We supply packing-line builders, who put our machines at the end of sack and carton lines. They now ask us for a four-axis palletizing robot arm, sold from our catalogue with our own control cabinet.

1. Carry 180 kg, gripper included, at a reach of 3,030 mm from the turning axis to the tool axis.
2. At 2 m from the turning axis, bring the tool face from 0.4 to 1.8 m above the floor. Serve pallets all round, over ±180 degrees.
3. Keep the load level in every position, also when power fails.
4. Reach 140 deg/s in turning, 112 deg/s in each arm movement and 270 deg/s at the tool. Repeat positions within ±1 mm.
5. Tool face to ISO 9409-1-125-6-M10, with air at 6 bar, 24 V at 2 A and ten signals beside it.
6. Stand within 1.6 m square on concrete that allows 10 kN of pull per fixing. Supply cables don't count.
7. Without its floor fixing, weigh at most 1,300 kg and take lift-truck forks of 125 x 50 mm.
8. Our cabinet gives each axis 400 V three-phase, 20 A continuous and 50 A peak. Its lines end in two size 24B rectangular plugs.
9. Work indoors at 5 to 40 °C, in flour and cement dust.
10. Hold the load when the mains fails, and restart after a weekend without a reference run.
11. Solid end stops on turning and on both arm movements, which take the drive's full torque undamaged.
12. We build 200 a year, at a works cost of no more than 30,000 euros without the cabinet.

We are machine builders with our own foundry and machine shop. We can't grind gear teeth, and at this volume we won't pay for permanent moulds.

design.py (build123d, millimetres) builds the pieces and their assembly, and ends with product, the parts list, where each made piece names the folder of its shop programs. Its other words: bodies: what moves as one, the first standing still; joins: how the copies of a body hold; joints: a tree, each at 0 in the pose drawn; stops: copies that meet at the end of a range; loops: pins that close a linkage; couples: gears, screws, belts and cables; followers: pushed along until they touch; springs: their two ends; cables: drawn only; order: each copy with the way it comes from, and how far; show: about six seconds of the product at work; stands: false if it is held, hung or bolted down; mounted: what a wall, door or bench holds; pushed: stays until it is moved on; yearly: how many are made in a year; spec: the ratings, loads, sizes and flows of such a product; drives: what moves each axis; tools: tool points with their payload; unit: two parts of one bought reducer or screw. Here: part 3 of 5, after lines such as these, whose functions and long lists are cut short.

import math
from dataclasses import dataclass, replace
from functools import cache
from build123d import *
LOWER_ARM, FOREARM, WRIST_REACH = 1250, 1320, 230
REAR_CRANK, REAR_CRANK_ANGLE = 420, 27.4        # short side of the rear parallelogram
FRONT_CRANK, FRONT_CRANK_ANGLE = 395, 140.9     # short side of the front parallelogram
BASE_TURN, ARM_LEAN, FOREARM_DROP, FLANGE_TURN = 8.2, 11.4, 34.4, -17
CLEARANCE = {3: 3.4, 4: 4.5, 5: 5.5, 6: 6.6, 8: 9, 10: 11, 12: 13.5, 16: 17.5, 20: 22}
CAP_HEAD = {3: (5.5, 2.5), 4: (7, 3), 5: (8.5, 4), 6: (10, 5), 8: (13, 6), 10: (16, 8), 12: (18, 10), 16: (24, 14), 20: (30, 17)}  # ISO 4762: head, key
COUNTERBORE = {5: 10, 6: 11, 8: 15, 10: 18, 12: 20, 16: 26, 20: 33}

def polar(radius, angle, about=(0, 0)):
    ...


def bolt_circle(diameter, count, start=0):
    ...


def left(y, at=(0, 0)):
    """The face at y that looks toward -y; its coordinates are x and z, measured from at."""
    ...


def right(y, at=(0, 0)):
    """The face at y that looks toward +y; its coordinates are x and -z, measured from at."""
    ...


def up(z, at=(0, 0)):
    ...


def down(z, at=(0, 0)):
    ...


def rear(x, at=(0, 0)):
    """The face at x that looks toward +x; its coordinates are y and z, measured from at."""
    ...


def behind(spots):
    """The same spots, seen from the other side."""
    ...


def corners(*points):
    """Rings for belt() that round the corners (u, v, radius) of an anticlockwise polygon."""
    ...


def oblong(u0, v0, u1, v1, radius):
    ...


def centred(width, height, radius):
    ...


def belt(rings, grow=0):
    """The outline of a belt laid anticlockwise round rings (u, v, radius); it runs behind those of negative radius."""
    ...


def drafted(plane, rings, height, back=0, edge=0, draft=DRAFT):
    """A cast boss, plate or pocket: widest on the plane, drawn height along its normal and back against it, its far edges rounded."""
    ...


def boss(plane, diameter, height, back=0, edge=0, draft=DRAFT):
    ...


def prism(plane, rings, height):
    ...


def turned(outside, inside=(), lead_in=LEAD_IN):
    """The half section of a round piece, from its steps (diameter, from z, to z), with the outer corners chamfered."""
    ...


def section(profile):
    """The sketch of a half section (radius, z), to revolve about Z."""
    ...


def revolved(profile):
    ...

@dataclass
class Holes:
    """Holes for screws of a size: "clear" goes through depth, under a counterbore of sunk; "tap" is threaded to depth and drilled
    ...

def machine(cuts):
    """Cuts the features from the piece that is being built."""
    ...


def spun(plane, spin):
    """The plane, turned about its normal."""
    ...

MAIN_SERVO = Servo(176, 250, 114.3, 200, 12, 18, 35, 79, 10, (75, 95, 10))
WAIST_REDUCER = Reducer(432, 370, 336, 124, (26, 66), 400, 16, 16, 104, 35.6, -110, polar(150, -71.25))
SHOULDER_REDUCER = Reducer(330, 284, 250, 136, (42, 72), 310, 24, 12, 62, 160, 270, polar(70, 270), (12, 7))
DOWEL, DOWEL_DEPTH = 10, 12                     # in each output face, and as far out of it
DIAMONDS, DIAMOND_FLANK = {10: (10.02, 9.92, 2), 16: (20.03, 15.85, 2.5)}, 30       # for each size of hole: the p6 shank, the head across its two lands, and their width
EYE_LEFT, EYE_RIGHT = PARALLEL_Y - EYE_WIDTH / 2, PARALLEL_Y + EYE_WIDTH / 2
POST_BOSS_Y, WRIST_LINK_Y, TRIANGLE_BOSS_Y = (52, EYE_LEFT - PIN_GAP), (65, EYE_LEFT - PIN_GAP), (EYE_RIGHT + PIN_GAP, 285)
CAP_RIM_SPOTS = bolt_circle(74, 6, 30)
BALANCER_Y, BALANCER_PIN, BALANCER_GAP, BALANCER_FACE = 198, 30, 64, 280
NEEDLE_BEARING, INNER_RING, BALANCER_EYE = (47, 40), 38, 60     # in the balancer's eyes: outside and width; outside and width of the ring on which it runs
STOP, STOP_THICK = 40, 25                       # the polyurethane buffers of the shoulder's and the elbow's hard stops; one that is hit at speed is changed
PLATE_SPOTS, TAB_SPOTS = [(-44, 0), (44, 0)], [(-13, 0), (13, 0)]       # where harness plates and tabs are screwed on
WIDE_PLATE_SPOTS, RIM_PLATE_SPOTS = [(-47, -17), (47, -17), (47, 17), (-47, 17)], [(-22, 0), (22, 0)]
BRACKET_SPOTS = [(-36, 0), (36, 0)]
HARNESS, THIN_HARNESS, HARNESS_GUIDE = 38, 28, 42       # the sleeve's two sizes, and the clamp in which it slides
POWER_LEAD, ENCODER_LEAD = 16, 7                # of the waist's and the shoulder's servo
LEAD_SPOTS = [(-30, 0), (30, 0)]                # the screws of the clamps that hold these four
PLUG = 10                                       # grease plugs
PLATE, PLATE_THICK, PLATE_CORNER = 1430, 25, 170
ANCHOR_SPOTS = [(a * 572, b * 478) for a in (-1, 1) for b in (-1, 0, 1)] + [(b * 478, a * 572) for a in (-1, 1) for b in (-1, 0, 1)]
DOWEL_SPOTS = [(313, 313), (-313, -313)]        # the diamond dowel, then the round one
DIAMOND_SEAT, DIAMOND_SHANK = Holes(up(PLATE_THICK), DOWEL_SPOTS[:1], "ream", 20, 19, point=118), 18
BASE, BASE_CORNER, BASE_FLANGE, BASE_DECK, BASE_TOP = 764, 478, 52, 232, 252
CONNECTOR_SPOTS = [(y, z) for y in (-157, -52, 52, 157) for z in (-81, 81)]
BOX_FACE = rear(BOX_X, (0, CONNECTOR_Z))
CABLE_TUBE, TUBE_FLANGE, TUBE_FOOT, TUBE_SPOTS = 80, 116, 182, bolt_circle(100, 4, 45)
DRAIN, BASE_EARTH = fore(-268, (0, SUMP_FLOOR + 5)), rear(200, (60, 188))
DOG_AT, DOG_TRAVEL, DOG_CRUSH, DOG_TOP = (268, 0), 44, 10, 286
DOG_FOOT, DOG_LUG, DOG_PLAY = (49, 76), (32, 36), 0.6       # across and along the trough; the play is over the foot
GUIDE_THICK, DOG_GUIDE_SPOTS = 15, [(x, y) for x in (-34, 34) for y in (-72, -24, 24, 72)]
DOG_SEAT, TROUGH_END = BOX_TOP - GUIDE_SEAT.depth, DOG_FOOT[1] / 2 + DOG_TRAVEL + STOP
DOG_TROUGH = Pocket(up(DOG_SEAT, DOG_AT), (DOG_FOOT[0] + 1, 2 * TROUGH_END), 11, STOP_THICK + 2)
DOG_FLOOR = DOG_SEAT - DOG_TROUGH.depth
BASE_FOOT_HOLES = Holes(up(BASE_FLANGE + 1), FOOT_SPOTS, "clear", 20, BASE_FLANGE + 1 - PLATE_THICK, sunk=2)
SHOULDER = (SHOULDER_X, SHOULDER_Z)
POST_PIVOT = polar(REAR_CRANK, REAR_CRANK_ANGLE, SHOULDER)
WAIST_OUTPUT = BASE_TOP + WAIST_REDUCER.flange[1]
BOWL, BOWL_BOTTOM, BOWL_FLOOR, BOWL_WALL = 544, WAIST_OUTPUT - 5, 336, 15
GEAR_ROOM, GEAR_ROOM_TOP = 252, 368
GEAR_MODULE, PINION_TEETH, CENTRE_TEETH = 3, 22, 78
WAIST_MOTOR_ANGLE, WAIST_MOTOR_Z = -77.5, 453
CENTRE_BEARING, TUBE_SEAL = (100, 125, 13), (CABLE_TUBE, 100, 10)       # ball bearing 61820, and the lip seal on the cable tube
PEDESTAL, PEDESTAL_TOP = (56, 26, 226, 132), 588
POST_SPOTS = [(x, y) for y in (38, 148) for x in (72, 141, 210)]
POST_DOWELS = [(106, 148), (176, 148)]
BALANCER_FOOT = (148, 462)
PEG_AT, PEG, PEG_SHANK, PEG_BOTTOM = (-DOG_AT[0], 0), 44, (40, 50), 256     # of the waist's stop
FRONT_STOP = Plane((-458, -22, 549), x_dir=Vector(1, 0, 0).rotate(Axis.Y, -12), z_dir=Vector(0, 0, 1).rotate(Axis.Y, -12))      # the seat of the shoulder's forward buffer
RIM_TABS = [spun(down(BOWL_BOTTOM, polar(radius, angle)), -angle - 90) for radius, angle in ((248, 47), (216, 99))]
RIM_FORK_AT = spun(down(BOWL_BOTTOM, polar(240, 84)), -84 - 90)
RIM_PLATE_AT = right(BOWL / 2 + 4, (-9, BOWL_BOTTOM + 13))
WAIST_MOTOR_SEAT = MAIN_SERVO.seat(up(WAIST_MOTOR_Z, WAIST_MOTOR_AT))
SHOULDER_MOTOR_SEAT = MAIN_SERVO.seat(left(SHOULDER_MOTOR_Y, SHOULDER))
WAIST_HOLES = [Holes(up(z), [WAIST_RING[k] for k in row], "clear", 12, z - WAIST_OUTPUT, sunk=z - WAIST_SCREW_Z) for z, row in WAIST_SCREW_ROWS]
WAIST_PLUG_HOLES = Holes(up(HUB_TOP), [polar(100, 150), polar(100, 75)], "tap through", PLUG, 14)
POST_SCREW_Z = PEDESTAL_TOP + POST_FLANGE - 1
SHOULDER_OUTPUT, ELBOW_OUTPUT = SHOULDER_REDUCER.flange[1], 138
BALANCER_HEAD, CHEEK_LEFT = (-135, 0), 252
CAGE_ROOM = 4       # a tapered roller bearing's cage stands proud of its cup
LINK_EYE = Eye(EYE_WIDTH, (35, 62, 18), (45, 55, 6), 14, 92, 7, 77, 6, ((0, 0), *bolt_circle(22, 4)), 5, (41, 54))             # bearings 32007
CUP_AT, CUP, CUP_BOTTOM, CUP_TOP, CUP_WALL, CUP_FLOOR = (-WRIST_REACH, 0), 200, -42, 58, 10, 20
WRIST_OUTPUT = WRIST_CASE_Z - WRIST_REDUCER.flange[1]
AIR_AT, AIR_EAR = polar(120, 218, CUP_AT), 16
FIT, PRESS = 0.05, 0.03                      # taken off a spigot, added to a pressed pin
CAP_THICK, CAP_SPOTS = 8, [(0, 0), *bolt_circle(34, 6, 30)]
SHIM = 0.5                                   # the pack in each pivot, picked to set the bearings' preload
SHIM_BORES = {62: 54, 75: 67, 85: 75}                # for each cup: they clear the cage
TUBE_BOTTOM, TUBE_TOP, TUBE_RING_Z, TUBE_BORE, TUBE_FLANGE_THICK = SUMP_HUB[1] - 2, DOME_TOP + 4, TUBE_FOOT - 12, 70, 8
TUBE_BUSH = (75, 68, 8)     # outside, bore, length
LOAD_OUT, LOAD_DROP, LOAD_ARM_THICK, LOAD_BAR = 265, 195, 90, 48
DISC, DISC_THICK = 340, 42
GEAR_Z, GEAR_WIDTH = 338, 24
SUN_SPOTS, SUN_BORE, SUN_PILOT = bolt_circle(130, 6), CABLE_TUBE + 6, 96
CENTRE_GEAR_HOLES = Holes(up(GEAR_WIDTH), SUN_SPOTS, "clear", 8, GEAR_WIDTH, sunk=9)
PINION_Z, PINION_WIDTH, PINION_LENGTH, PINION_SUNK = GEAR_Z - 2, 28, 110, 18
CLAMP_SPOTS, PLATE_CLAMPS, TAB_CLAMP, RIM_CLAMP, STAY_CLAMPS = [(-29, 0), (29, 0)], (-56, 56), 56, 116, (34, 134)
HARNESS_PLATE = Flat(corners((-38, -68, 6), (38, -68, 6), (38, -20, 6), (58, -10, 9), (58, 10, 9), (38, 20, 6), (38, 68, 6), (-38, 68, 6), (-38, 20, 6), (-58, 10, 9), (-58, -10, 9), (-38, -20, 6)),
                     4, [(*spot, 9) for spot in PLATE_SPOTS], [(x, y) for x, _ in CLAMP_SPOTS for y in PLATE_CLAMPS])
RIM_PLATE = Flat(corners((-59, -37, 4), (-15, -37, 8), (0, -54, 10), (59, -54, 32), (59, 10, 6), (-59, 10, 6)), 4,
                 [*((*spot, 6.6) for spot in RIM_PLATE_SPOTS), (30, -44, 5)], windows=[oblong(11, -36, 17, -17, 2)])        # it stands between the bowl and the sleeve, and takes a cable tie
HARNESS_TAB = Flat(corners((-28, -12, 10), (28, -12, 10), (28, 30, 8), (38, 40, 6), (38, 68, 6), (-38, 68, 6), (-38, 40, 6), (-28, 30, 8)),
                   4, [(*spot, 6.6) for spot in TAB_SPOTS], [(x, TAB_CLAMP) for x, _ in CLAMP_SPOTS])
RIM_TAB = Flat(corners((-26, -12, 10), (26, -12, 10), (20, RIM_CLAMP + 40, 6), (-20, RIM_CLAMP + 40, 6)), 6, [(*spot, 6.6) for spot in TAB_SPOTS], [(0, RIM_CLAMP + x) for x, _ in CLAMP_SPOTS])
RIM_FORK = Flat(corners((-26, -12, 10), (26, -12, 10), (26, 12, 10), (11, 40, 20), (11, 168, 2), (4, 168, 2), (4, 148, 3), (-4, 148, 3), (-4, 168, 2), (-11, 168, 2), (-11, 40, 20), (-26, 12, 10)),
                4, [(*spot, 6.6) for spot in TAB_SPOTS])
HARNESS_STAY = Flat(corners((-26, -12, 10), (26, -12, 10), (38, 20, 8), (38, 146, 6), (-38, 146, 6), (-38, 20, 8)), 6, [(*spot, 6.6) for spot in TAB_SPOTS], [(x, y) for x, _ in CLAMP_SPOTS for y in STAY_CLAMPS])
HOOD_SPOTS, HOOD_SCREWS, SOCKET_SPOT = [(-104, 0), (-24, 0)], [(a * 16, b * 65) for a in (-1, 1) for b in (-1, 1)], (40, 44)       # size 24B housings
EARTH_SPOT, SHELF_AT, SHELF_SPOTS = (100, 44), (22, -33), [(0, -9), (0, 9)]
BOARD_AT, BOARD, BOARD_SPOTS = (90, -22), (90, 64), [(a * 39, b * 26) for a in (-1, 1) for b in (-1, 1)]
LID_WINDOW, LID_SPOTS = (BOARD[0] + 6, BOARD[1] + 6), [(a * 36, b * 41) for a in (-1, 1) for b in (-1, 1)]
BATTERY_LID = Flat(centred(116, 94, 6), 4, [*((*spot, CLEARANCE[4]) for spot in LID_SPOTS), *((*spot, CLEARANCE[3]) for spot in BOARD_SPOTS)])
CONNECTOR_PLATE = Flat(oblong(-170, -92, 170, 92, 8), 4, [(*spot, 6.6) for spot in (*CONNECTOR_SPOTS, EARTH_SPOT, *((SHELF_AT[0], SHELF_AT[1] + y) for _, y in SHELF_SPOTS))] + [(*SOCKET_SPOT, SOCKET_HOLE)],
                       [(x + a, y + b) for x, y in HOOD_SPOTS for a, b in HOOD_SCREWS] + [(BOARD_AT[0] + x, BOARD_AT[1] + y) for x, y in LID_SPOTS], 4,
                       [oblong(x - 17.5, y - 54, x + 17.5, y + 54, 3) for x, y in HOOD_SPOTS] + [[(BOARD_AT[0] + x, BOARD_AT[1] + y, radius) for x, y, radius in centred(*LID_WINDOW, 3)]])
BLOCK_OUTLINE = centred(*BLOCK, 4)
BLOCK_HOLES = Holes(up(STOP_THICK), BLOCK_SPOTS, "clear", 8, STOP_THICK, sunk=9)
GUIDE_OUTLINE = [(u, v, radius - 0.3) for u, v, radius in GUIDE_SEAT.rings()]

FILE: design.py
GUIDE_SLOT = centred(DOG_LUG[0] + 2, DOG_LUG[1] + 2 * (DOG_TRAVEL + DOG_CRUSH), 3)
GUIDE_HOLES = Holes(up(GUIDE_THICK), DOG_GUIDE_SPOTS, "clear", 8, GUIDE_THICK, sunk=8.5)
DOG_FOOT_THICK, DOG_HEIGHT, DOG_CORNER, DOG_ROOT = DOG_TROUGH.depth - DOG_PLAY, DOG_TOP - DOG_FLOOR, 3, 1


def block_blank():
    return prism(up(0), BLOCK_OUTLINE, STOP_THICK)


def make_stop_block():
    with BuildPart() as block:
        add(block_blank())
        machine([BLOCK_HOLES])
    return block.part


def guide_blank():
    return prism(up(0), GUIDE_OUTLINE, GUIDE_THICK) - prism(up(0), GUIDE_SLOT, GUIDE_THICK)


def make_stop_guide():
    with BuildPart() as guide:
        add(guide_blank())
        machine([GUIDE_HOLES])
    return guide.part


def make_stop_dog():
    with BuildPart() as dog:
        with BuildSketch():
            RectangleRounded(*DOG_FOOT, DOG_CORNER)
        extrude(amount=DOG_FOOT_THICK)
        with BuildSketch(up(DOG_FOOT_THICK)):
            RectangleRounded(*DOG_LUG, DOG_CORNER)
        extrude(amount=DOG_HEIGHT - DOG_FOOT_THICK)
        fillet(dog.faces().filter_by(Plane.XY).sort_by(Axis.Z)[1].inner_wires()[0].edges(), DOG_ROOT)
    return dog.part


# The foot bracket: a tab on the cheek, a step outward, and a wide plate that carries a clamp.
BRACKET_THICK, BRACKET_BEND, BRACKET_STEP = 4, 4, 22
BRACKET_TAB, BRACKET_PLATE = (124, -22, 44), (168, 144)         # width, from y, to y; width, to y
FOOT_CLAMP, BRACKET_HOLE = (0, 106), (-67, 115, 11)


def make_foot_bracket():
    t, r, (_, top, fold), (plate, end) = BRACKET_THICK, BRACKET_BEND, BRACKET_TAB, BRACKET_PLATE
    with BuildPart() as bracket:
        with BuildSketch(Plane.YZ) as side:
            Polygon((top, 0), (fold + t, 0), (fold + t, BRACKET_STEP), (end, BRACKET_STEP), (end, BRACKET_STEP + t), (fold, BRACKET_STEP + t), (fold, t), (top, t), align=None)
            for corner, radius in (((fold + t, 0), r + t), ((fold, t), r), ((fold + t, BRACKET_STEP), r), ((fold, BRACKET_STEP + t), r + t)):
                fillet(side.vertices().sort_by_distance((*corner, 0))[0], radius)
        extrude(amount=plate / 2, both=True)
        extrude(Face(belt(foot_bracket_outline())), amount=BRACKET_STEP + t, dir=(0, 0, 1), mode=Mode.INTERSECT)
        with Locations(*[(*spot, t) for spot in BRACKET_SPOTS]):
            Hole(4.5)
        with Locations(*[(FOOT_CLAMP[0] + x, FOOT_CLAMP[1], BRACKET_STEP + t) for x, _ in CLAMP_SPOTS]):
            Hole(2)
        with Locations((*BRACKET_HOLE[:2], BRACKET_STEP + t)):
            Hole(BRACKET_HOLE[2] / 2)
    return bracket.part


def foot_bracket_outline(extra=0):
    """Seen from above; extra is what the step adds in the flat."""
    (tab, top, fold), (plate, end) = BRACKET_TAB, BRACKET_PLATE
    half = [(tab / 2, top, 16), (tab / 2, fold + 12 + extra, 3), (plate / 2, fold + 12 + extra, 10), (plate / 2, end + extra, 4)]
    return corners(*half, *[(-x, y, radius) for x, y, radius in half[::-1]])


# The clamp shelf hangs behind the connector plate, slopes down into the base and holds the harness's standing end
SHELF_TONGUE, SHELF_FOLD, SHELF_ANGLE = (36, -19), 21, 70       # width and top of the tongue; where the bend starts, and its angle
SHELF_SIDE, SHELF_LENGTH, SHELF_CLAMPS = -136, 150, [(-18, 134), (-94, 134)]        # the sleeve's clamp, and the four leads'
SHELF_FACE = (Pos(0, SHELF_FOLD, BRACKET_THICK + BRACKET_BEND) * Rot(SHELF_ANGLE, 0, 0) * Pos(0, 0, -BRACKET_BEND))      # its upper side, from the end of the bend
SHELF_CUTS = [Holes(up(BRACKET_THICK), SHELF_SPOTS, "tap through", 6, BRACKET_THICK), Holes(Plane(SHELF_FACE * Pos(*SHELF_CLAMPS[0])), CLAMP_SPOTS, "tap through", 4, BRACKET_THICK),
              Holes(Plane(SHELF_FACE * Pos(*SHELF_CLAMPS[1])), LEAD_SPOTS, "tap through", 6, BRACKET_THICK)]


def shelf_outline(bend=0):
    """In the flat, with y = 0 at the end of the bend, which is so long."""
    half, top = SHELF_TONGUE[0] / 2, SHELF_TONGUE[1] - SHELF_FOLD - bend
    return corners((-half, top, 6), (half, top, 6), (half, SHELF_LENGTH, 6), (SHELF_SIDE, SHELF_LENGTH, 6), (SHELF_SIDE, 112, 10), (-half, 20, 10))


def make_clamp_shelf():
    t, (width, _) = BRACKET_THICK, SHELF_TONGUE
    flat = prism(up(0), shelf_outline(), t)
    with BuildPart() as shelf:
        add(flat.split(Plane.XZ, Keep.TOP).moved(Location((0, SHELF_FOLD, 0))))
        add(Solid.revolve(Face.make_rect(width, t, left(SHELF_FOLD, (0, t / 2))), SHELF_ANGLE, Axis((0, SHELF_FOLD, t + BRACKET_BEND), (1, 0, 0))))
        add(flat.split(Plane.XZ, Keep.BOTTOM).moved(SHELF_FACE * Pos(0, 0, -t)))
        machine(SHELF_CUTS)
    return shelf.part


BOARD_THICK, STANDOFF, BOARD_PLUG = 1.6, 16, (-30, 0)       # the encoders' back-up cell
CELL_AT, CELL_FIXINGS = (25, 26), [(6, -2.75), (-6, -49.23)]      # the plus pin of its holder, and the holder's two holes from there


def make_battery_board():
    with BuildPart() as board:
        with BuildSketch():
            Rectangle(*BOARD)
            with Locations(*BOARD_SPOTS):
                Circle(1.6, mode=Mode.SUBTRACT)
            with Locations(CELL_AT), Locations(*CELL_FIXINGS):
                Circle(1.32, mode=Mode.SUBTRACT)
        extrude(amount=BOARD_THICK)
    return board.part


# ================================================================ bought pieces
def rod(diameter, z0, z1, at=(0, 0)):
    return Solid.make_cylinder(diameter / 2, z1 - z0, up(z0, at))


def ring(outside, inside, z0, z1):
    return Solid.revolve(section([(inside / 2, z0), (outside / 2, z0), (outside / 2, z1), (inside / 2, z1)]), 360, Axis.Z)


def hexagon(across, z0, z1):
    return Solid.extrude(Face(Wire.make_polygon([(*spot, z0) for spot in bolt_circle(across / math.cos(math.radians(30)), 6)])), (0, 0, z1 - z0))


@cache
def make_screw(size, length):
    """ISO 4762"""
    head, key = CAP_HEAD[size]
    return revolved([(0, -length), (size / 2, -length), (size / 2, 0), (head / 2, 0), (head / 2, size), (0, size)]) - hexagon(key, size * 0.45, size)


@cache
def make_dowel(diameter, length):
    return rod(diameter, 0, length)


def make_diamond_dowel(diameter, length, shank_length):
    """The round shank lies below z = 0. Four flats relieve the head to two lands, which look along y"""
    (shank, head, land), slope = DIAMONDS[diameter], math.tan(math.radians(DIAMOND_FLANK))
    tip = (math.sqrt(head ** 2 - land ** 2) + land / slope) / 2
    with BuildPart() as dowel:
        revolve(section(turned([(shank, -shank_length, 0), (head, 0, length - shank_length)])), Axis.Z)
        with BuildSketch():
            Circle(diameter)
            Polygon((tip * slope, 0), (0, tip), (-tip * slope, 0), (0, -tip), align=None, mode=Mode.SUBTRACT)
        extrude(amount=length - shank_length, mode=Mode.SUBTRACT)
    return dowel.part


def make_grease_plug():
    return rod(PLUG, -10, 0) + rod(15, 0, 3) - hexagon(5, -3, 3)


def make_anchor():
    """Stud, washer and nut; its wedge lies in the floor, and is left off"""
    return rod(20, -PLATE_THICK, 52) + rod(50, 0, 4) + hexagon(30, 4, 21)


@cache
def make_cone(bore, outside, width):
    """The inner ring of a tapered roller bearing with its rollers; the wide end is at z = 0."""
    gap = (outside - bore) / 2
    return revolved([(bore / 2, 0), (bore / 2 + 0.42 * gap, 0), (bore / 2 + 0.42 * gap, 2), (bore / 2 + 0.84 * gap, 2), (bore / 2 + 0.58 * gap, width - 2), (bore / 2 + 0.25 * gap, width - 2), (bore / 2 + 0.25 * gap, width), (bore / 2, width)])


@cache
def make_cup(bore, outside, width):
    gap = (outside - bore) / 2
    return revolved([(bore / 2 + 0.84 * gap + 0.05, 2), (outside / 2, 2), (outside / 2, width), (bore / 2 + 0.58 * gap + 0.05, width), (bore / 2 + 0.58 * gap + 0.05, width - 2)])


@cache
def make_lip_seal(bore, outside, width):
    return revolved([(bore / 2 + 1, 0), (outside / 2, 0), (outside / 2, width), (outside / 2 - 1.5, width), (outside / 2 - 1.5, 1.5), (bore / 2 + 2, 1.5), (bore / 2 + 2, width - 1), (bore / 2 - 0.2, width - 2)])


@cache
def make_shim(bore, outside, thick):
    return ring(outside - 0.1, bore + 0.1, 0, thick)


@cache
def make_o_ring(bore, cord):
    return Solid.make_torus((bore + cord) / 2, cord / 2)


def make_centre_bearing(outer):
    bore, outside, width = CENTRE_BEARING
    if outer:
        return ring(outside, outside - 9, 0, width) - ring(outside - 5.9, bore, 2.98, width - 2.98)
    return ring(bore + 8, bore, 0, width) + ring(outside - 6, bore + 7, 3, width - 3)


# ---------------------------------------------------------------- servo motors: the flange's face is z = 0, the shaft points to -z, the plugs stand on +x
def servo_levels(servo):
    """Where its stator, brake, end shield and encoder cap lie"""
    return {name: round(servo.length * part) for name, part in (("stator", 0.17), ("brake", 0.66), ("shield", 0.86), ("cap", 0.925))}


def servo_plugs(servo):
    """Power and encoder plug: y, diameter, and the x and z where the cable leaves it."""
    k = servo.frame / 176
    return [(-26 * k, 20 + 12 * k, servo.frame / 2 + 27, servo.length * 0.42), (30 * k, 16 + 8 * k, servo.frame / 2 + 23, servo.length * 0.52)]


@cache
def make_servo_flange(servo):
    half = servo.frame / 2
    with BuildPart() as flange:
        with BuildSketch() as face:
            Rectangle(servo.frame, servo.frame)
            chamfer(face.vertices(), half * 0.13)
            with Locations(*servo.spots()):
                Circle(CLEARANCE[servo.screw] / 2, mode=Mode.SUBTRACT)
        extrude(amount=servo.flange)
        add(rod(servo.spigot - FIT, -5, 0))
        add([rod(servo.shaft + 6, -5, 0), rod(servo.shaft * 2.3, 0, servo.flange)], mode=Mode.SUBTRACT)
    return flange.part


@cache
def make_servo_housing(servo):
    half, level, k = servo.frame / 2, servo_levels(servo), servo.frame / 176
    with BuildPart() as housing:
        with BuildSketch(up(servo.flange)) as skin:
            Rectangle(servo.frame - 2, servo.frame - 2)
            chamfer(skin.vertices(), half * 0.46)
            with Locations(*bolt_circle(servo.circle + 16 * k, 4, 45)):
                Circle(CAP_HEAD[servo.screw][0] / 2 + 12 * k, mode=Mode.SUBTRACT)
            with Locations(*bolt_circle(servo.frame, 4)), PolarLocations(0, 1):
                Circle(2 * k, mode=Mode.SUBTRACT)
        extrude(amount=level["cap"] - servo.flange)
        for z in (level["brake"], level["shield"] - 1):       # the seams of brake housing and end shield
            add(Solid.extrude(skin.face() - skin.face().scale(0.985), (0, 0, 1)).moved(Location((0, 0, z - servo.flange))), mode=Mode.SUBTRACT)
        ears = [(a * p, b * q) for a in (-1, 1) for b in (-1, 1) for p, q in ((half - 7 * k, half * 0.5), (half * 0.5, half - 7 * k))]
        add([rod(17 * k, level["shield"], level["cap"] + 1, ear) for ear in ears])
        add([rod(9 * k, level["cap"], level["cap"] + 6 * k, ear) for ear in ears])
        add([rod(150 * k, level["cap"], level["cap"] + 2), *(rod(7 * k, level["cap"], level["cap"] + 2 + 2.5 * k, spot) for spot in bolt_circle(132 * k, 6, 30))])      # the encoder's cover and its screws
        add(boss(up(level["cap"]), 108 * k, servo.length - level["cap"], edge=4 * k, draft=30))
        for y, size, x, z in servo_plugs(servo):
            turn = level["shield"] - size / 2 - 4
            add(Solid.make_cylinder(size / 2, x - half + 3, Plane((half - 3, y, turn), z_dir=(1, 0, 0))))
            add(boss(up(turn - 30, (x, y)), size + 3, 30 + size / 2 + 2, edge=5, draft=0))
            add([rod(size - 3, z, turn - 30, (x, y)), rod(size + 1, z + 14, z + 34, (x, y))])
        add(revolved([(0, servo.flange), (0.85 * half, servo.flange), (0.85 * half, level["brake"] + 0.11 * servo.length), (servo.shaft * 0.9, level["brake"] + 0.11 * servo.length),
                      (servo.shaft * 0.9, level["shield"] - 4), (36 * k, level["shield"] - 4), (36 * k, servo.length - 4), (0, servo.length - 4)]), mode=Mode.SUBTRACT)
    return housing.part


@cache
def make_servo_stator(servo):
    level, bore = servo_levels(servo), 0.54 * servo.frame
    return ring(0.85 * servo.frame, bore, level["stator"], level["brake"] - 0.09 * servo.length) + ring(0.78 * servo.frame, bore + 8, servo.flange + 5, level["brake"] - 5)


@cache
def make_servo_brake(servo):
    level = servo_levels(servo)
    return ring(0.76 * servo.frame, servo.shaft + 1, level["brake"], level["brake"] + 0.11 * servo.length)


@cache
def make_servo_encoder(servo):
    level = servo_levels(servo)
    return rod(0.38 * servo.frame, level["shield"] - 4, servo.length - 10) - rod(10.4, level["shield"] - 4, level["shield"] + 10)


@cache
def make_servo_bearing(servo, rear):
    level = servo_levels(servo)
    if rear:
        return ring(servo.shaft * 1.8, servo.shaft + 0.1, level["brake"] + 0.11 * servo.length, level["shield"] - 6)
    return ring(servo.shaft * 2.3, servo.shaft + 0.1, 0, servo.flange)


def shaft_screw(servo):
    return 8 if servo.shaft > 25 else 5


@cache
def make_servo_rotor(servo):
    level, end = servo_levels(servo), -servo.shaft_length
    with BuildPart() as rotor:
        add([rod(servo.shaft, end, level["shield"] - 6), rod(0.54 * servo.frame - 2, level["stator"], level["brake"] - 0.09 * servo.length), rod(10, 0, level["shield"] + 8)])
        add(rod(servo.shaft + 5, -7, -0.5))
        with Locations((0, 0, end + 4)):
            Box(servo.shaft / 2 + 0.3 * servo.key, servo.key - 0.02, servo.shaft_length - 20, align=(Align.MIN, Align.CENTER, Align.MIN))
        add(rod(shaft_screw(servo), end, end + 24), mode=Mode.SUBTRACT)
    return rotor.part


# ---------------------------------------------------------------- reducers: the output face is z = 0, the input lies toward +z
def reducer_levels(reducer):
    """Where its parts begin, and the widths of its discs and of its main bearings."""
    wider = reducer.rollers[1]
    stack = reducer.length - 2 * wider
    parts = (("bearing", 0.24, 0), ("disc", 0.37, 1), ("second disc", 0.52, 1), ("second bearing", 0.67, 1), ("planet", 0.83, 2), ("width", 0.12, 0), ("bearing width", 0.12, 1))
    return {name: round(stack * part) + bearings * wider for name, part, bearings in parts}


def crank_spots(reducer):
    """The three crankshafts stand between the posts."""
    return bolt_circle((reducer.carrier + reducer.bore) / 2, 3, reducer.posts + 60)


def post_outline(reducer, angle, grow=0):
    inner, outer = reducer.bore / 2 + 0.12 * reducer.carrier, reducer.carrier / 2 - 6
    return belt(corners(*[(*polar(r, angle + a), 0.02 * reducer.carrier) for r, a in ((inner, -20), (outer, -32), (outer + 1, -11), (outer + 1, 11), (outer, 32), (inner, 20))]), grow)


def ring_seat(reducer):
    """The O-ring of the case's spigot: bore, cord and height."""
    cord = 3 if reducer.case > 200 else 2
    return round(reducer.case - 1.6 * cord), cord, reducer.flange[1] + 8


WAIST_FACE_RING, FACE_GROOVE = 265, 2.3     # the O-ring of cord 3 in the waist's output face
WAIST_SCALLOP = 18      # the screws' heads lie in pockets of its flange


@cache
def make_reducer_case(reducer):
    (z0, z1), level, (bore, cord, z) = reducer.flange, reducer_levels(reducer), ring_seat(reducer)
    body, end = reducer.case / 2 - FIT / 2, level["second bearing"] + level["bearing width"] + 2
    with BuildPart() as case:
        revolve(section([(reducer.carrier / 2 + 0.3, 8), (body, 8), (body, z0), (reducer.outside / 2, z0), (reducer.outside / 2, z1), (body, z1), (body, z - 0.7 * cord), (bore / 2, z - 0.7 * cord),
                         (bore / 2, z + 0.7 * cord), (body, z + 0.7 * cord), (body, end), (reducer.carrier / 2 + 6, end), (reducer.carrier / 2 + 6, level["bearing"]), (reducer.carrier / 2 + 0.3, level["bearing"])]), Axis.Z)
        add([rod(CLEARANCE[reducer.screw], z0, z1, spot) for spot in reducer.spots()], mode=Mode.SUBTRACT)
        if wider := reducer.rollers[0]:
            add([rod(reducer.carrier + 12 + wider, *seat) for seat in ((level["bearing"], level["bearing"] + level["bearing width"]), (level["second bearing"], end))], mode=Mode.SUBTRACT)
        if reducer is WAIST_REDUCER:
            add([prism(spun(up(z0), 360 * (k + 0.5) / reducer.screws), oblong(186, -22, 240, 22, 12), WAIST_SCALLOP) for k in range(reducer.screws)], mode=Mode.SUBTRACT)
    return case.part


@cache
def make_main_bearing(reducer):
    return ring(reducer.carrier + 12 + reducer.rollers[0], reducer.carrier - 9.9, 0, reducer_levels(reducer)["bearing width"])


def make_reducer_carrier(reducer, spots, screw, depth):
    level, neck = reducer_levels(reducer), reducer.carrier - 10
    floor, top = level["bearing"] + level["bearing width"], level["planet"] - 1
    with BuildPart() as carrier:
        add([rod(reducer.carrier - FIT, 0, level["bearing"] - 0.1), rod(neck, 1, floor), rod(neck, level["second bearing"], top)])
        for k in range(3):
            add(Solid.extrude(Face(post_outline(reducer, reducer.posts + 120 * k)), (0, 0, level["second bearing"] - floor)).moved(Location((0, 0, floor))))
        add([rod(0.1 * reducer.carrier + 0.1, level["bearing"] + 2, top, spot) for spot in crank_spots(reducer)], mode=Mode.SUBTRACT)
        if reducer is WAIST_REDUCER:
            add([rod(reducer.bore, 0, top), ring(WAIST_FACE_RING + 7.2, WAIST_FACE_RING - 1, 0, FACE_GROOVE)], mode=Mode.SUBTRACT)
        else:
            add(rod(reducer.bore, level["bearing"], top), mode=Mode.SUBTRACT)
        add([rod(DOWEL, 0, DOWEL_DEPTH, reducer.dowel), *(rod(screw, 0, depth, spot) for spot in spots)], mode=Mode.SUBTRACT)
    return carrier.part


@cache
def make_cycloid_disc(reducer):
    """With the first post's window on +x. Its lobes are not drawn"""
    width = reducer_levels(reducer)["width"]
    with BuildPart() as disc:
        add(ring(reducer.carrier + 11, reducer.bore + 4, 0, width))
        add([Solid.extrude(Face(post_outline(reducer, 120 * k, 1.5)), (0, 0, width)) for k in range(3)], mode=Mode.SUBTRACT)
        add([rod(0.16 * reducer.carrier + 0.1, 0, width, spot) for spot in crank_spots(replace(reducer, posts=0))], mode=Mode.SUBTRACT)
    return disc.part


@cache
def make_crankshaft(reducer):
    """With its planet wheel, whose teeth are not drawn"""
    level, wheel = reducer_levels(reducer), min((reducer.carrier - reducer.bore) / 2, 92)
    return rod(0.1 * reducer.carrier, level["bearing"] + 3, level["planet"] + 2).fuse(
        rod(0.16 * reducer.carrier, level["disc"], level["second disc"] + level["width"]), rod(wheel, level["planet"], reducer.length - 8))


def make_input_gear(reducer, servo, gap):
    """Sun wheel and hub for the servo's shaft. z = 0 is the servo's flange, and gap lies between that and the reducer's output face."""
    end, sun = -servo.shaft_length, reducer_levels(reducer)["second bearing"] - gap
    screw, hub = shaft_screw(servo), max(end - 8, reducer.length - gap + 1)
    with BuildPart() as gear:
        add([rod(servo.seal[0], hub, -7), rod(reducer.bore - 0.4, sun, min(hub + 1, end))] + [rod(reducer.bore - 0.4, end - 1, hub + 1)] * (hub > end))
        add([rod(servo.shaft + 0.02, end - 0.5, -7), rod(CLEARANCE[screw], sun, end), rod(COUNTERBORE[screw], sun, end - 10)], mode=Mode.SUBTRACT)
        with Locations((0, 0, end)):
            Box(servo.shaft / 2 + 0.33 * servo.key, servo.key, servo.shaft_length, align=(Align.MIN, Align.CENTER, Align.MIN), mode=Mode.SUBTRACT)
    return gear.part


def make_waist_sun():
    """The hollow input of the waist reducer, with the flange for the centre gear."""
    top = WAIST_OUTPUT - GEAR_Z
    with BuildPart() as sun:
        add([ring(WAIST_REDUCER.bore - 0.4, SUN_BORE, top, WAIST_REDUCER.length - 8), ring(148, SUN_BORE, top, -3), ring(SUN_PILOT - FIT, SUN_BORE, top - 4, top)])
        add([rod(8, top, -3, spot) for spot in SUN_SPOTS], mode=Mode.SUBTRACT)
    return sun.part


# ---------------------------------------------------------------- gas balancer: it lies along z, and its eyes' axes along y
BALANCER_BARREL, BALANCER_BORE = 98, 84
BALANCER_ROD, ROD_LENGTH, PISTON = 45, 318, 12       # 240 bar on the rod give 38 kN
ROD_BORE, ROD_FLOOR = 36, 56                # the rod is hollow and open to the gas, which keeps the rise of the force low
PISTON_PORT, PISTON_PORTS = 12, bolt_circle(64, 6)      # the piston only guides, and the gas passes through it
BARREL_LENGTH = 320
EYE_SHIM = 1.8                              # the shims are picked to fill the cast fork
BARREL_EYE, ROD_EYE = 68, 62
VALVE_AT = rear(BALANCER_BARREL / 2, (0, 84))                # the barrel's +x is its underside


def across(diameter, width):
    return Solid.make_cylinder(diameter / 2, width, right(-width / 2))


def eye_bore(outside):
    """With the way for the grease from the nipple on +x."""
    return [across(NEEDLE_BEARING[0], 80), Solid.make_cylinder(3, outside / 2 + 1, rear(0))]


def make_balancer_bearing():
    """Outer ring, needles and seals are drawn as one piece"""
    return across(*NEEDLE_BEARING) - across(INNER_RING + 0.02, NEEDLE_BEARING[1])


def make_inner_ring():
    """The needles' raceway, as wide as the fork allows"""
    return across(INNER_RING, BALANCER_EYE) - across(BALANCER_PIN, BALANCER_EYE)


def make_grease_nipple():
    return rod(6, -5, 0) + hexagon(7, 0, 3) + rod(4.5, 3, 7) + boss(up(7), 6.5, 4, edge=1.5, draft=0) - rod(2, -5, 9)


def make_charging_valve():
    """Its thread ends in the barrel's wall, clear of the piston."""
    end = (BALANCER_BORE - BALANCER_BARREL) / 2 + 1
    return rod(10, end, 0) + hexagon(14, 0, 5) + rod(8, 5, 13) - rod(2, end, 11)


def make_valve_cap():
    return hexagon(12, 5, 16) - rod(8, 5, 14)


def make_balancer_barrel():
    with BuildPart() as barrel:
        revolve(section([(0, 20), (19, 20), (19, 46), (BALANCER_BARREL / 2 - 10, 52), (BALANCER_BARREL / 2, 62), (BALANCER_BARREL / 2, BARREL_LENGTH - 20),
                         (BALANCER_BARREL / 2 + 4, BARREL_LENGTH - 18), (BALANCER_BARREL / 2 + 4, BARREL_LENGTH - 16), (BALANCER_BARREL / 2, BARREL_LENGTH - 16), (BALANCER_BARREL / 2, BARREL_LENGTH), (BALANCER_ROD / 2 + 0.05, BARREL_LENGTH),
                         (BALANCER_ROD / 2 + 0.05, BARREL_LENGTH - 40), (BALANCER_BORE / 2, BARREL_LENGTH - 40), (BALANCER_BORE / 2, 66), (0, 66)]), Axis.Z)
        add(across(BARREL_EYE, NEEDLE_BEARING[1]))
        add([*eye_bore(BARREL_EYE), Solid.make_cylinder(5, 14, VALVE_AT.offset(-13))], mode=Mode.SUBTRACT)
    return barrel.part


def make_balancer_rod():
    with BuildPart() as piston:
        add([rod(38, 20, 44), rod(BALANCER_ROD, 40, ROD_LENGTH), rod(BALANCER_BORE - 0.1, ROD_LENGTH - PISTON, ROD_LENGTH), rod(54, 38, 52), across(ROD_EYE, NEEDLE_BEARING[1])])
        add([*eye_bore(ROD_EYE), rod(ROD_BORE, ROD_FLOOR, ROD_LENGTH), *[rod(PISTON_PORT, ROD_LENGTH - PISTON, ROD_LENGTH, spot) for spot in PISTON_PORTS]], mode=Mode.SUBTRACT)
    return piston.part


def make_bellows(length):
    """From the collar of the rod (z = 38) to the barrel's mouth at length."""
    folds, start, end = 8, 54, length - 2
    ridge = [((40 + 19 * min(k / 7, 1)) if k % 2 else 32 + 12 * k / (2 * folds), start + (end - start) * k / (2 * folds)) for k in range(1, 2 * folds)]
    inner = [(27, 38), (27, start), *ridge, (BALANCER_BARREL / 2, end), (BALANCER_BARREL / 2, length + 16)]
    return revolved(inner + [(r + 2.5, z) for r, z in inner[::-1]])


def make_hose_clip(diameter):
    return ring(diameter + 1.6, diameter, 0, 10) + Solid.make_box(9, 24, 10, Plane((diameter / 2 + 0.2, -12, 0)))


# ---------------------------------------------------------------- harness fittings and plugs
@cache
def make_clamp(bore):
    """A rubber-lined saddle for the harness, which runs along y. It is hinged, and opens for the harness"""
    side = right(-7, (0, bore / 2 + 4))
    with BuildPart() as clamp:
        add([Solid.make_cylinder(bore / 2 + 3.5, 14, side), Solid.make_box(72, 14, 4, Plane((-36, -7, 0)))])
        add([Solid.make_cylinder(bore / 2, 14, side), Solid.make_box(80, 20, 10, Plane((-40, -10, -10))), *(rod(4.5, 0, 4, spot) for spot in CLAMP_SPOTS)], mode=Mode.SUBTRACT)
    return clamp.part


LEAD_WAYS = [(side * 9.5, 12, POWER_LEAD) for side in (-1, 1)] + [(side * 9.5, 27, ENCODER_LEAD) for side in (-1, 1)]      # x, z, diameter


def make_lead_clamp():
    """A split block with rubber inserts for the four leads, which run along y. It is drawn shut, as one piece"""
    with BuildPart() as clamp:
        add([prism(up(0), oblong(-38, -10, 38, 10, 4), 6), prism(up(6), oblong(-22, -10, 22, 10, 2), 29)])
        add([*(Solid.make_cylinder(d / 2, 20, right(-10, (x, z))) for x, z, d in LEAD_WAYS), *(rod(6.6, 0, 6, spot) for spot in LEAD_SPOTS)], mode=Mode.SUBTRACT)
    return clamp.part


def make_tube_bush():
    """z = 0 is the tube's end."""
    outside, bore, length = TUBE_BUSH
    with BuildPart() as bush:
        add(ring(outside + 0.1, bore, -length, 0) + ring(outside + 4, bore, 0, 4))
        fillet(bush.edges().group_by(Axis.Z)[-1].sort_by(SortBy.RADIUS)[0], 3.5)
    return bush.part


BUFFER_HOLES = Holes(up(STOP_THICK), [(0, 0)], "clear", 8, STOP_THICK, sunk=15)       # the head lies below the buffer's crush


def make_stop_buffer():
    """Polyurethane, bonded round a steel sleeve for its screw, which is not drawn apart"""
    with BuildPart() as buffer:
        add(prism(up(0), oblong(-STOP / 2, -STOP / 2, STOP / 2, STOP / 2, 4), STOP_THICK))
        machine([BUFFER_HOLES])
    return buffer.part


def make_dog_buffer():
    """It is narrower and lower than the trough, which leaves it room to bulge"""
    return prism(up(0), centred(STOP, STOP, 6), STOP_THICK)


def coding_key(side, play=0):
    """Power and control plug have it at opposite ends, so that neither enters the other's socket"""
    return prism(up(15), oblong(-18, side * 30 - 3 - play, -12 + play, side * 30 + 3 + play, 1), 13 + 4 * play)


def make_socket_housing(side):
    """Bulkhead housing of a heavy-duty plug, size 24B."""
    with BuildPart() as housing:
        add([prism(up(0), oblong(-22, -70, 22, 70, 4), 4), prism(up(4), oblong(-21.5, -60, 21.5, 60, 5), 25), prism(up(-14), oblong(-17, -53, 17, 53, 3), 14)])
        latch = Face(Wire.make_polygon([(x, -12, z) for x, z in ((21, 6), (23.2, 6), (23.2, 46), (22.6, 46), (21.5, 41), (21.5, 40.1), (22.2, 40.1), (22.2, 10), (21, 10))]))
        add([Solid.extrude(latch, (0, 24, 0)).rotate(Axis.Z, turn) for turn in (0, 180)])
        add([rod(4.5, 0, 4, spot) for spot in HOOD_SCREWS] + [prism(up(15), oblong(-17, -53, 17, 53, 3), 14)], mode=Mode.SUBTRACT)
        add(coding_key(side))
    return housing.part


def make_hood(side):
    with BuildPart() as hood:
        add([prism(up(29), oblong(-22, -60, 22, 60, 8), 11), drafted(up(40), oblong(-21, -59, 21, 59, 7), 55, edge=5, draft=1), prism(up(15), oblong(-16.9, -52.9, 16.9, 52.9, 3), 14)])
        panel = corners((0, 45, 6), (44, 60, 4), (38, 88, 3), (-38, 88, 3), (-44, 60, 4))
        add(drafted(rear(0), panel, 21.8, 21.8, draft=1))
        add([hexagon(46, 95, 103), rod(40, 103, 114), boss(up(114), 54, 22, edge=4, draft=2)])
        add(coding_key(side, 0.25), mode=Mode.SUBTRACT)
    return hood.part


def make_signal_socket():
    return rod(22, -16, 0) + hexagon(30, 0, 5) + rod(24, 5, 30) + boss(up(30), 30, 22, edge=3)


def make_socket_nut():
    return hexagon(27, 0, 5) - rod(22, 0, 5)


LOCK_WASHER, LUG_THICK, LUG_REACH = 0.7, 0.8, 22


def make_lock_washer():
    return ring(11, 6.4, 0, LOCK_WASHER)


def make_earth_lug():
    """A ring terminal, with its barrel toward -x."""
    barrel = Solid.make_cylinder(2.8, 10, Plane((-LUG_REACH, 0, 2.8), z_dir=(1, 0, 0)))
    return rod(11, 0, LUG_THICK) + prism(up(0), oblong(4 - LUG_REACH, -2.5, 0, 2.5, 1), LUG_THICK) + barrel - rod(6.4, 0, LUG_THICK)


def make_earth_nut():
    """ISO 4032"""
    return hexagon(10, 0, 5.2) - rod(6, 0, 5.2)


def make_air_coupling():
    """A bulkhead coupling for the gripper's air, with its push-in fitting."""
    return rod(10, -AIR_EAR - 14, 0) + rod(12, -AIR_EAR, 0) + hexagon(19, 0, 14) + rod(24, 14, 50) + boss(up(50), 30, 26, edge=4, draft=0) - rod(6, -AIR_EAR - 14, 76)


def make_standoff():
    return hexagon(5.5, 0, STANDOFF) - rod(3, 0, STANDOFF)


LOAD_GRIP = LOAD_ARM_THICK + 4 * DISC_THICK


def make_load_bolt():
    return rod(LOAD_BAR, -LOAD_GRIP - 56, 0) + hexagon(75, 0, 14)


def make_load_disc():
    return revolved(turned([(DISC, 0, DISC_THICK)], [(LOAD_BAR + 1, 0, DISC_THICK)], 3))


def make_load_nut():
    return hexagon(75, 0, 38) - rod(LOAD_BAR, 0, 38)


# ================================================================ assembly, step by step
ELBOW_AT = polar(LOWER_ARM, 90 - ARM_LEAN, SHOULDER)
WRIST_AT = polar(FOREARM, 180 + FOREARM_DROP, ELBOW_AT)
REAR_TOP, FRONT_TOP, FRONT_FOOT = polar(REAR_CRANK, REAR_CRANK_ANGLE, ELBOW_AT), polar(FRONT_CRANK, FRONT_CRANK_ANGLE, ELBOW_AT), polar(FRONT_CRANK, FRONT_CRANK_ANGLE, WRIST_AT)
BALANCER_TOP = polar(-BALANCER_HEAD[0], 180 - ARM_LEAN, SHOULDER)
BALANCER_LENGTH = math.dist(BALANCER_FOOT, BALANCER_TOP)

BALANCER_TILT = math.degrees(math.atan2(BALANCER_TOP[0] - BALANCER_FOOT[0], BALANCER_TOP[1] - BALANCER_FOOT[1]))


def stand(at, tilt=0, y=0):
    return Pos(at[0], y, at[1]) * Rot(0, tilt, 0)


FRAMES = {"base": Rot(0, 0, BASE_TURN), "turntable": Location(), "lower arm": stand(SHOULDER, ARM_LEAN), "forearm": stand(ELBOW_AT, -FOREARM_DROP), "triangle": stand(ELBOW_AT),
          "rear link": stand(POST_PIVOT, ARM_LEAN), "front link": stand(FRONT_TOP, -FOREARM_DROP), "wrist": stand(WRIST_AT),
          "flange": stand(WRIST_AT) * Pos(*CUP_AT, WRIST_OUTPUT) * Rot(0, 0, FLANGE_TURN - 90),
          "rod": stand(BALANCER_FOOT, BALANCER_TILT, BALANCER_Y), "barrel": stand(BALANCER_TOP, BALANCER_TILT + 180, BALANCER_Y)}
FLIP = Rot(180, 0, 0)
places, bodies, joins, order, servos = {}, {"base": []}, [], [], {}


def on(body, plane=Plane.XY):
    """Where a face of that body's casting lies in the robot."""
    return FRAMES[body] * plane.location


def outward(place, way=1):
    return [round(way * v, 4) for v in Plane(place).z_dir]


def place(piece, body, *where):
    """Adds copies of a piece to a body, and gives their names."""
    names = [f"{piece}-{len(places.get(piece, [])) + k}" for k in range(1, len(where) + 1)]
    places.setdefault(piece, []).extend(where)
    bodies.setdefault(body, []).extend(names)
    return names


def put(steps, names, way=None, travel=0, **more):
    steps.append({"put": names, **({"from": way, "travel": travel} if way else {}), **more})
    return names[0]


def fit(steps, piece, body, where, travel, way=1):
    """One step: a piece goes in along its own z."""
    return put(steps, place(piece, body, where), outward(where, way), travel)


def screws(steps, size, length, body, face, spots=((0, 0),), sunk=0, travel=0):
    put(steps, place(f"Screw M{size}x{length}", body, *[face * Pos(*spot, -sunk) for spot in spots]), outward(face), travel or length + sunk + 10)


def screws_in(steps, holes, length, body, frame=None, travel=0):
    screws(steps, holes.size, length, body, (frame or FRAMES[body]) * holes.plane.location, holes.spots, holes.sunk, travel)


def group(steps, name):
    """Steps that are done aside."""
    steps.append({"group": name, "steps": []})
    return steps[-1]["steps"]


def seal(steps, sizes, body, host, where, travel, way=1):
    joins.append([fit(steps, "Lip seal {}x{}x{}".format(*sizes), body, where, travel, way), host, "press"])


def bearing(steps, number, inner, outer, where, travel, way):
    put(steps, place(f"Cone {number}", inner, where) + place(f"Cup {number}", outer, where), outward(where, way), travel)


def shim(steps, bearing_size, body, where):
    fit(steps, f"Shim {SHIM_BORES[bearing_size]}x{bearing_size}x{SHIM}", body, where, 30)


def grease_plugs(steps, body, face, spots):
    put(steps, place("Grease plug", body, *[face * Pos(*spot) for spot in spots]), outward(face), 40)


def press_diamond(steps, size, body, host, face, spot):
    """A diamond dowel is pressed in with its lands square to the line from the face's middle."""
    where = face * Pos(*spot) * Rot(0, 0, math.degrees(math.atan2(spot[1], spot[0])))
    joins.append([fit(steps, f"Diamond dowel {size}", body, where, 30), host, "press"])


def fit_reducer(steps, axis, reducer, face, case, carrier, turn=Location()):
    """face is the reducer's output face as its case sees it; turn leads from there to the carrier."""
    aside, level, inner = group(steps, f"{axis} reducer"), reducer_levels(reducer), face * turn
    names = place(f"{axis} reducer case", case, face) + place(f"{axis} reducer carrier", carrier, inner)
    names += place(f"{axis} main bearing", case, *[face * Pos(0, 0, level[z]) for z in ("bearing", "second bearing")])
    # discs and crankshafts ride with the carrier; their own faster turning is left out
    names += place(f"{axis} cycloid disc", carrier, *[inner * Pos(0, 0, level[z]) * Rot(0, 0, reducer.posts) for z in ("disc", "second disc")])
    names += place(f"{axis} crankshaft", carrier, *[inner * Pos(*spot) for spot in crank_spots(reducer)])
    if reducer is WAIST_REDUCER:
        names += place("Waist sun", "centre gear", CENTRE_GEAR_AT * Pos(0, 0, WAIST_OUTPUT - GEAR_Z) * FLIP)
    put(aside, names)
    bore, cord, z = ring_seat(reducer)
    put(aside, place(f"O-ring {bore}x{cord}", case, face * Pos(0, 0, z)), in_place="opened")      # it is stretched over the spigot
    if reducer is WAIST_REDUCER:
        fit(aside, f"O-ring {WAIST_FACE_RING}x3", carrier, inner * Pos(0, 0, FACE_GROOVE / 2), 20, -1)
    press_diamond(aside, f"{DOWEL}x{2 * DOWEL_DEPTH}", carrier, f"{axis} reducer carrier-1", inner * FLIP, *behind([reducer.dowel]))
    put(steps, [f"@{axis} reducer"], outward(face, -1), 240)


def fit_servo(steps, axis, servo, body, face, host, turn=0):
    """The seal, then the servo with its gear, then its four screws."""
    size, rotor, spin = f"Servo {servo.frame:g}", f"{axis.lower()} rotor", face * Rot(0, 0, turn)
    seal(steps, servo.seal, body, host, face * Pos(0, 0, -10) * FLIP, 60, -1)
    aside, servos[axis] = group(steps, f"{axis} servo"), (body, face, servo)
    put(aside, [name for part in ("housing", "flange", "stator", "brake", "encoder", "front bearing", "rear bearing") for name in place(f"{size} {part}", body, face)] + place(f"{size} rotor", rotor, spin))
    if axis == "Waist":
        fit(aside, "Pinion", rotor, spin * Pos(0, 0, PINION_Z - WAIST_MOTOR_Z), 100, -1)
        fit(aside, "Pinion washer", rotor, spin * Pos(0, 0, PINION_Z - WAIST_MOTOR_Z + PINION_SUNK) * FLIP, 40)
        screws(aside, 8, 45, rotor, spin * Pos(0, 0, PINION_Z - WAIST_MOTOR_Z + PINION_SUNK - 5) * FLIP)
    else:
        fit(aside, f"{axis} input gear", rotor, spin, 100, -1)
        screws(aside, shaft_screw(servo), 30, rotor, spin * Pos(0, 0, -servo.shaft_length - 10) * FLIP, travel=120)
    put(steps, [f"@{axis} servo"], outward(face), 320)
    screws(steps, servo.screw, 40 if servo is MAIN_SERVO else 25, body, face * Pos(0, 0, servo.flange), servo.spots(), travel=servo.length + 40)


def close_eye(steps, eye, kind, link, host, face, pin_face):
    """Retainer, ring cover and outer seal. face is the eye's outer face; pin_face is the same, turned with the pin."""
    fit(steps, f"{kind} retainer", host, pin_face, 30)
    screws(steps, eye.end_screw, {5: 20, 8: 30}[eye.end_screw], host, pin_face * Pos(0, 0, eye.thick - 1), eye.end_spots)
    cover = fit(steps, f"{kind} cover", link, face, 30)
    screws(steps, eye.screw, {6: 20, 8: 25}[eye.screw], link, face * Pos(0, 0, eye.thick), eye.spots())
    seal(steps, eye.seal, link, cover, face * Pos(0, 0, eye.thick - 1) * FLIP, 30, -1)


def press_pin(steps, host, at, casting, faces):
    """A link's pin is pressed into its boss as far as the collar."""
    face = left(EYE_LEFT, at) if host == "triangle" else right(EYE_RIGHT, at)
    joins.append([fit(steps, "Long pin" if faces is POST_BOSS_Y else "Short pin", host, on(host, face), 100), casting, "press"])


def cap_pin(steps, host, at, faces):
    """The cap on the far side of the boss holds the pin there."""
    piece, far, spots = ("Pin cap", right(faces[1], at), CAP_SPOTS) if host == "triangle" else ("Pin flange", left(faces[0], at), CAP_SPOTS + CAP_RIM_SPOTS)
    fit(steps, piece, host, on(host, far), 20)
    screws(steps, 6, 20, host, on(host, far.offset(CAP_THICK)), spots)


def fit_pivot(steps, link, at, host, host_at):
    """Seal, bearings, spacer and shims of a link's eye, which already lies over its pin."""
    side, y = (left, EYE_LEFT) if host == "triangle" else (right, EYE_RIGHT)
    eye, face = LINK_EYE, on(link, side(y, at))
    middle = face * Pos(0, 0, eye.lip - eye.width + eye.bearing[2])
    seal(steps, eye.seal, link, f"{link.capitalize()}-1", face * Pos(0, 0, 4 - eye.width), eye.width + 20)
    bearing(steps, 32007, host, link, middle * FLIP, eye.width + 20, -1)
    fit(steps, "Link spacer", host, middle, eye.width)
    bearing(steps, 32007, host, link, face * Pos(0, 0, -CAGE_ROOM - eye.bearing[2]), 50, 1)
    shim(steps, eye.bearing[1], link, face * Pos(0, 0, -CAGE_ROOM))
    close_eye(steps, eye, "Link", link, host, face, on(host, side(y, host_at)))


def fit_buffer(steps, body, plane):
    fit(steps, "Stop buffer", body, on(body, plane), 40)
    screws_in(steps, BUFFER_HOLES, 25, body, on(body, plane))


def fit_earth(steps, body, plane):
    """An earth lug on a screw of its own; gives where the lead enters it."""
    face = on(body, plane)
    fit(steps, "Lock washer", body, face, 20)
    fit(steps, "Earth lug", body, face * Pos(0, 0, LOCK_WASHER), 20)
    screws(steps, 6, 12, body, face * Pos(0, 0, LOCK_WASHER + LUG_THICK))
    return face * Pos(-LUG_REACH, 0, LOCK_WASHER + 2.8)


def fit_socket(steps, body, face, thick):
    """A round socket through a wall, with its nut behind."""
    fit(steps, "Signal socket", body, face, 40)
    fit(steps, "Socket nut", body, face * Pos(0, 0, -thick) * FLIP, 30)


def fit_lead_clamp(steps, body, face, length):
    """Gives where the four leads pass it."""
    fit(steps, "Lead clamp", body, face, 40)
    screws(steps, 6, length, body, face * Pos(0, 0, 6), LEAD_SPOTS, travel=50)
    return [face * Pos(x, 0, z) for x, z, _ in LEAD_WAYS]


def fit_clamp(steps, body, face, bore):
    fit(steps, f"Harness clamp {bore}", body, face, 30)
    screws(steps, 4, 8, body, face * Pos(0, 0, 4), CLAMP_SPOTS, travel=40)
    return face * Pos(0, 0, bore / 2 + 4)


def fit_plate(steps, piece, plane, spots, clamps):
    """A harness plate on the lower arm with its two clamps; gives where the harness passes them, from below."""
    face = on("lower arm", plane)
    fit(steps, piece, "lower arm", face, 30)
    screws(steps, 8, 14, "lower arm", face * Pos(0, 0, HARNESS_PLATE.thick), spots)
    return [fit_clamp(steps, "lower arm", face * Pos(0, y, HARNESS_PLATE.thick), HARNESS) for y in clamps[::-1]]


def fit_tab(steps, piece, body, plane, clamps):
    """A tab on two screws; clamps are (place on it, bore)."""
    thick = {"Harness tab": HARNESS_TAB, "Rim tab": RIM_TAB, "Rim fork": RIM_FORK, "Harness stay": HARNESS_STAY}[piece].thick
    face = on(body, plane) * Pos(0, 0, thick)
    fit(steps, piece, body, on(body, plane), 30)
    screws(steps, 6, thick + 8, body, face, TAB_SPOTS)
    return [fit_clamp(steps, body, face * where, bore) for where, bore in clamps]


TOP, RIGHT, LEFT = [0, 0, 1], [0, 1, 0], [0, -1, 0]
CENTRE_GEAR_AT = Pos(0, 0, GEAR_Z) * Rot(0, 0, WAIST_MOTOR_ANGLE + 180 / CENTRE_TEETH)

# 1. the floor plate
put(order, place("Floor plate", "base", FRAMES["base"]))
put(order, place("Anchor", "base", *[on("base", up(PLATE_THICK, spot)) for spot in ANCHOR_SPOTS]), TOP, 60)
press_diamond(order, "16x45", "base", "Floor plate-1", on("base", DIAMOND_SEAT.plane.offset(DIAMOND_SHANK - DIAMOND_SEAT.depth)), DOWEL_SPOTS[0])
joins.append([fit(order, "Dowel 16x45", "base", on("base", up(3, DOWEL_SPOTS[1])), 60), "Floor plate-1", "press"])

# 2. the waist; its main pieces and their screws go in from above
put(order, place("Base", "base", FRAMES["base"]), TOP, 100)
screws_in(order, BASE_FOOT_HOLES, 50, "base")
grease_plugs(order, "base", on("base", DRAIN), [(0, 0)])
base_earth = fit_earth(order, "base", BASE_EARTH)
joins += [[fit(order, "Dog buffer", "base", on("base", up(DOG_FLOOR, DOG_AT)) * Pos(0, side * (TROUGH_END - STOP / 2)), 60), "Base-1", "glue"] for side in (-1, 1)]
fit(order, "Stop dog", "dog", on("base", up(DOG_FLOOR, DOG_AT)), 80)
fit(order, "Stop guide", "base", on("base", DOG_TROUGH.plane), 80)
screws_in(order, GUIDE_HOLES, 20, "base", on("base", DOG_TROUGH.plane))
tube = group(order, "cable tube")
put(tube, place("Cable tube", "base", FRAMES["base"]))
put(tube, place("O-ring 76x2", "base", Pos(0, 0, TUBE_RING_Z)), in_place="opened")      # it is stretched over the tube
joins += [[fit(tube, "Tube bush", "base", on("base", end), 20), "Cable tube-1", "press"] for end in (down(TUBE_BOTTOM), up(TUBE_TOP))]
put(order, ["@cable tube"], TOP, 120)
screws(order, 6, 18, "base", on("base", up(TUBE_FOOT + TUBE_FLANGE_THICK)), TUBE_SPOTS, travel=240)
fit_reducer(order, "Waist", WAIST_REDUCER, on("base", down(WAIST_OUTPUT)), "base", "turntable", Rot(0, 0, BASE_TURN))
screws(order, 16, 50, "base", on("base", up(BASE_TOP + WAIST_REDUCER.flange[1] - WAIST_REDUCER.flange[0] - WAIST_SCALLOP)), WAIST_REDUCER.spots())
fit(order, "Centre gear", "centre gear", CENTRE_GEAR_AT, 90)
screws_in(order, CENTRE_GEAR_HOLES, 30, "centre gear", CENTRE_GEAR_AT)
# The centre bearing is pressed into the turntable by its outer ring, on the bench, and slides onto the gear; two guide studs in the screw holes steer the turntable down
table = group(order, "turntable")
put(table, place("Turntable", "turntable", Location()))
seal(table, TUBE_SEAL, "turntable", "Turntable-1", on("turntable", down(GEAR_ROOM_TOP + 15 + TUBE_SEAL[2])), 100)
put(table, place("Centre bearing inner ring", "centre gear", Pos(0, 0, GEAR_ROOM_TOP)) + place("Centre bearing outer ring", "turntable", Pos(0, 0, GEAR_ROOM_TOP)), [0, 0, -1], 80)
joins += [["Centre bearing outer ring-1", "Turntable-1", "press"], [fit(table, "Stop peg", "turntable", Pos(*PEG_AT, BOWL_BOTTOM), 70, -1), "Turntable-1", "press"]]
fit(table, "Rim plate", "turntable", on("turntable", RIM_PLATE_AT), 20)
screws(table, 6, 12, "turntable", on("turntable", RIM_PLATE_AT.offset(RIM_PLATE.thick)), RIM_PLATE_SPOTS)
rim_clamps = [clamp for plane in RIM_TABS for clamp in fit_tab(table, "Rim tab", "turntable", plane, [(Pos(0, RIM_CLAMP, -RIM_TAB.thick) * Rot(0, 0, 90) * FLIP, HARNESS)])]
fit_tab(table, "Rim fork", "turntable", RIM_FORK_AT, [])
fit_buffer(table, "turntable", FRONT_STOP)
put(order, ["@turntable"], TOP, 160)
for holes in WAIST_HOLES:
    screws_in(order, holes, 70, "turntable")
fit_servo(order, "Waist", MAIN_SERVO, "turntable", on("turntable", WAIST_MOTOR_SEAT.plane), "Turntable-1", WAIST_MOTOR_ANGLE + 180)
grease_plugs(order, "turntable", on("turntable", WAIST_PLUG_HOLES.plane), WAIST_PLUG_HOLES.spots)
put(order, place("Dowel 8x24", "turntable", *[Pos(*spot, PEDESTAL_TOP - 12) for spot in POST_DOWELS]), TOP, 30)
joins += [[f"Dowel 8x24-{k}", "Turntable-1", "press"] for k in (1, 2)]
put(order, place("Post", "turntable", Location()), TOP, 40)
screws(order, 10, 35, "turntable", Pos(0, 0, POST_SCREW_Z), POST_SPOTS, travel=300)
# The post's pin stands over one of these screws, so it follows them: a C-frame press bears on the far face of its own boss
press_pin(order, "turntable", POST_PIVOT, "Post-1", POST_BOSS_Y)
cap_pin(order, "turntable", POST_PIVOT, POST_BOSS_Y)

# 3. the connector plate, with the harness's clamps behind it, and the lid with the encoders' battery board
panel, panel_face = group(order, "connector plate"), on("base", BOX_FACE)
put(panel, place("Connector plate", "base", panel_face))
for spot, use in zip(HOOD_SPOTS, ("Power", "Control")):
    fit(panel, f"{use} socket", "base", panel_face * Pos(*spot, CONNECTOR_PLATE.thick), 40)
    screws(panel, 4, 8, "base", panel_face * Pos(*spot, CONNECTOR_PLATE.thick + 4), HOOD_SCREWS, travel=40)
fit_socket(panel, "base", panel_face * Pos(*SOCKET_SPOT, CONNECTOR_PLATE.thick), CONNECTOR_PLATE.thick)
EARTH_FACE = panel_face * Pos(*EARTH_SPOT) * FLIP
screws(panel, 6, 14, "base", panel_face * Pos(*EARTH_SPOT, CONNECTOR_PLATE.thick))
for piece, height in (("Lock washer", 0), ("Earth lug", LOCK_WASHER), ("Earth nut", LOCK_WASHER + LUG_THICK)):
    fit(panel, piece, "base", EARTH_FACE * Pos(0, 0, height), 20)
shelf_face = panel_face * Pos(*SHELF_AT) * FLIP
fit(panel, "Clamp shelf", "base", shelf_face, 30)
screws(panel, 6, 12, "base", panel_face * Pos(*SHELF_AT, CONNECTOR_PLATE.thick), SHELF_SPOTS)
base_clamp = fit_clamp(panel, "base", shelf_face * SHELF_FACE * Pos(*SHELF_CLAMPS[0]), HARNESS)
base_leads = fit_lead_clamp(panel, "base", shelf_face * SHELF_FACE * Pos(*SHELF_CLAMPS[1]), 12)
put(order, ["@connector plate"], outward(shelf_face * SHELF_FACE * Rot(90, 0, 0)), 200)
screws(order, 6, 14, "base", panel_face * Pos(0, 0, CONNECTOR_PLATE.thick), CONNECTOR_SPOTS)
lid, lid_face = group(order, "battery lid"), panel_face * Pos(*BOARD_AT, CONNECTOR_PLATE.thick)
BOARD_FACE = lid_face * Pos(0, 0, -STANDOFF) * FLIP
put(lid, place("Battery lid", "base", lid_face))
put(lid, place("Standoff", "base", *[lid_face * Pos(*spot, -STANDOFF) for spot in BOARD_SPOTS]), outward(BOARD_FACE), 20)
screws(lid, 3, 10, "base", lid_face * Pos(0, 0, BATTERY_LID.thick), BOARD_SPOTS)
fit(lid, "Battery board", "base", BOARD_FACE, 20)
screws(lid, 3, 6, "base", BOARD_FACE * Pos(0, 0, BOARD_THICK), BOARD_SPOTS)
put(order, ["@battery lid"], outward(lid_face), 60)
screws(order, 4, 8, "base", lid_face * Pos(0, 0, BATTERY_LID.thick), LID_SPOTS)
for spot, use in zip(HOOD_SPOTS, ("Power", "Control")):
    joins.append([fit(order, f"{use} hood", "base", panel_face * Pos(*spot, CONNECTOR_PLATE.thick), 40), f"{use} socket-1", "snap"])      # levers lock it

# 4. the shoulder
fit_reducer(order, "Shoulder", SHOULDER_REDUCER, on("turntable", left(SHOULDER_OUTPUT, SHOULDER)), "turntable", "lower arm", Rot(0, 0, -ARM_LEAN))
screws(order, 12, 50, "turntable", on("turntable", right(SHOULDER_OUTPUT - SHOULDER_REDUCER.flange[0], SHOULDER)), SHOULDER_REDUCER.spots())
fit_servo(order, "Shoulder", MAIN_SERVO, "turntable", on("turntable", SHOULDER_MOTOR_SEAT.plane), "Turntable-1")
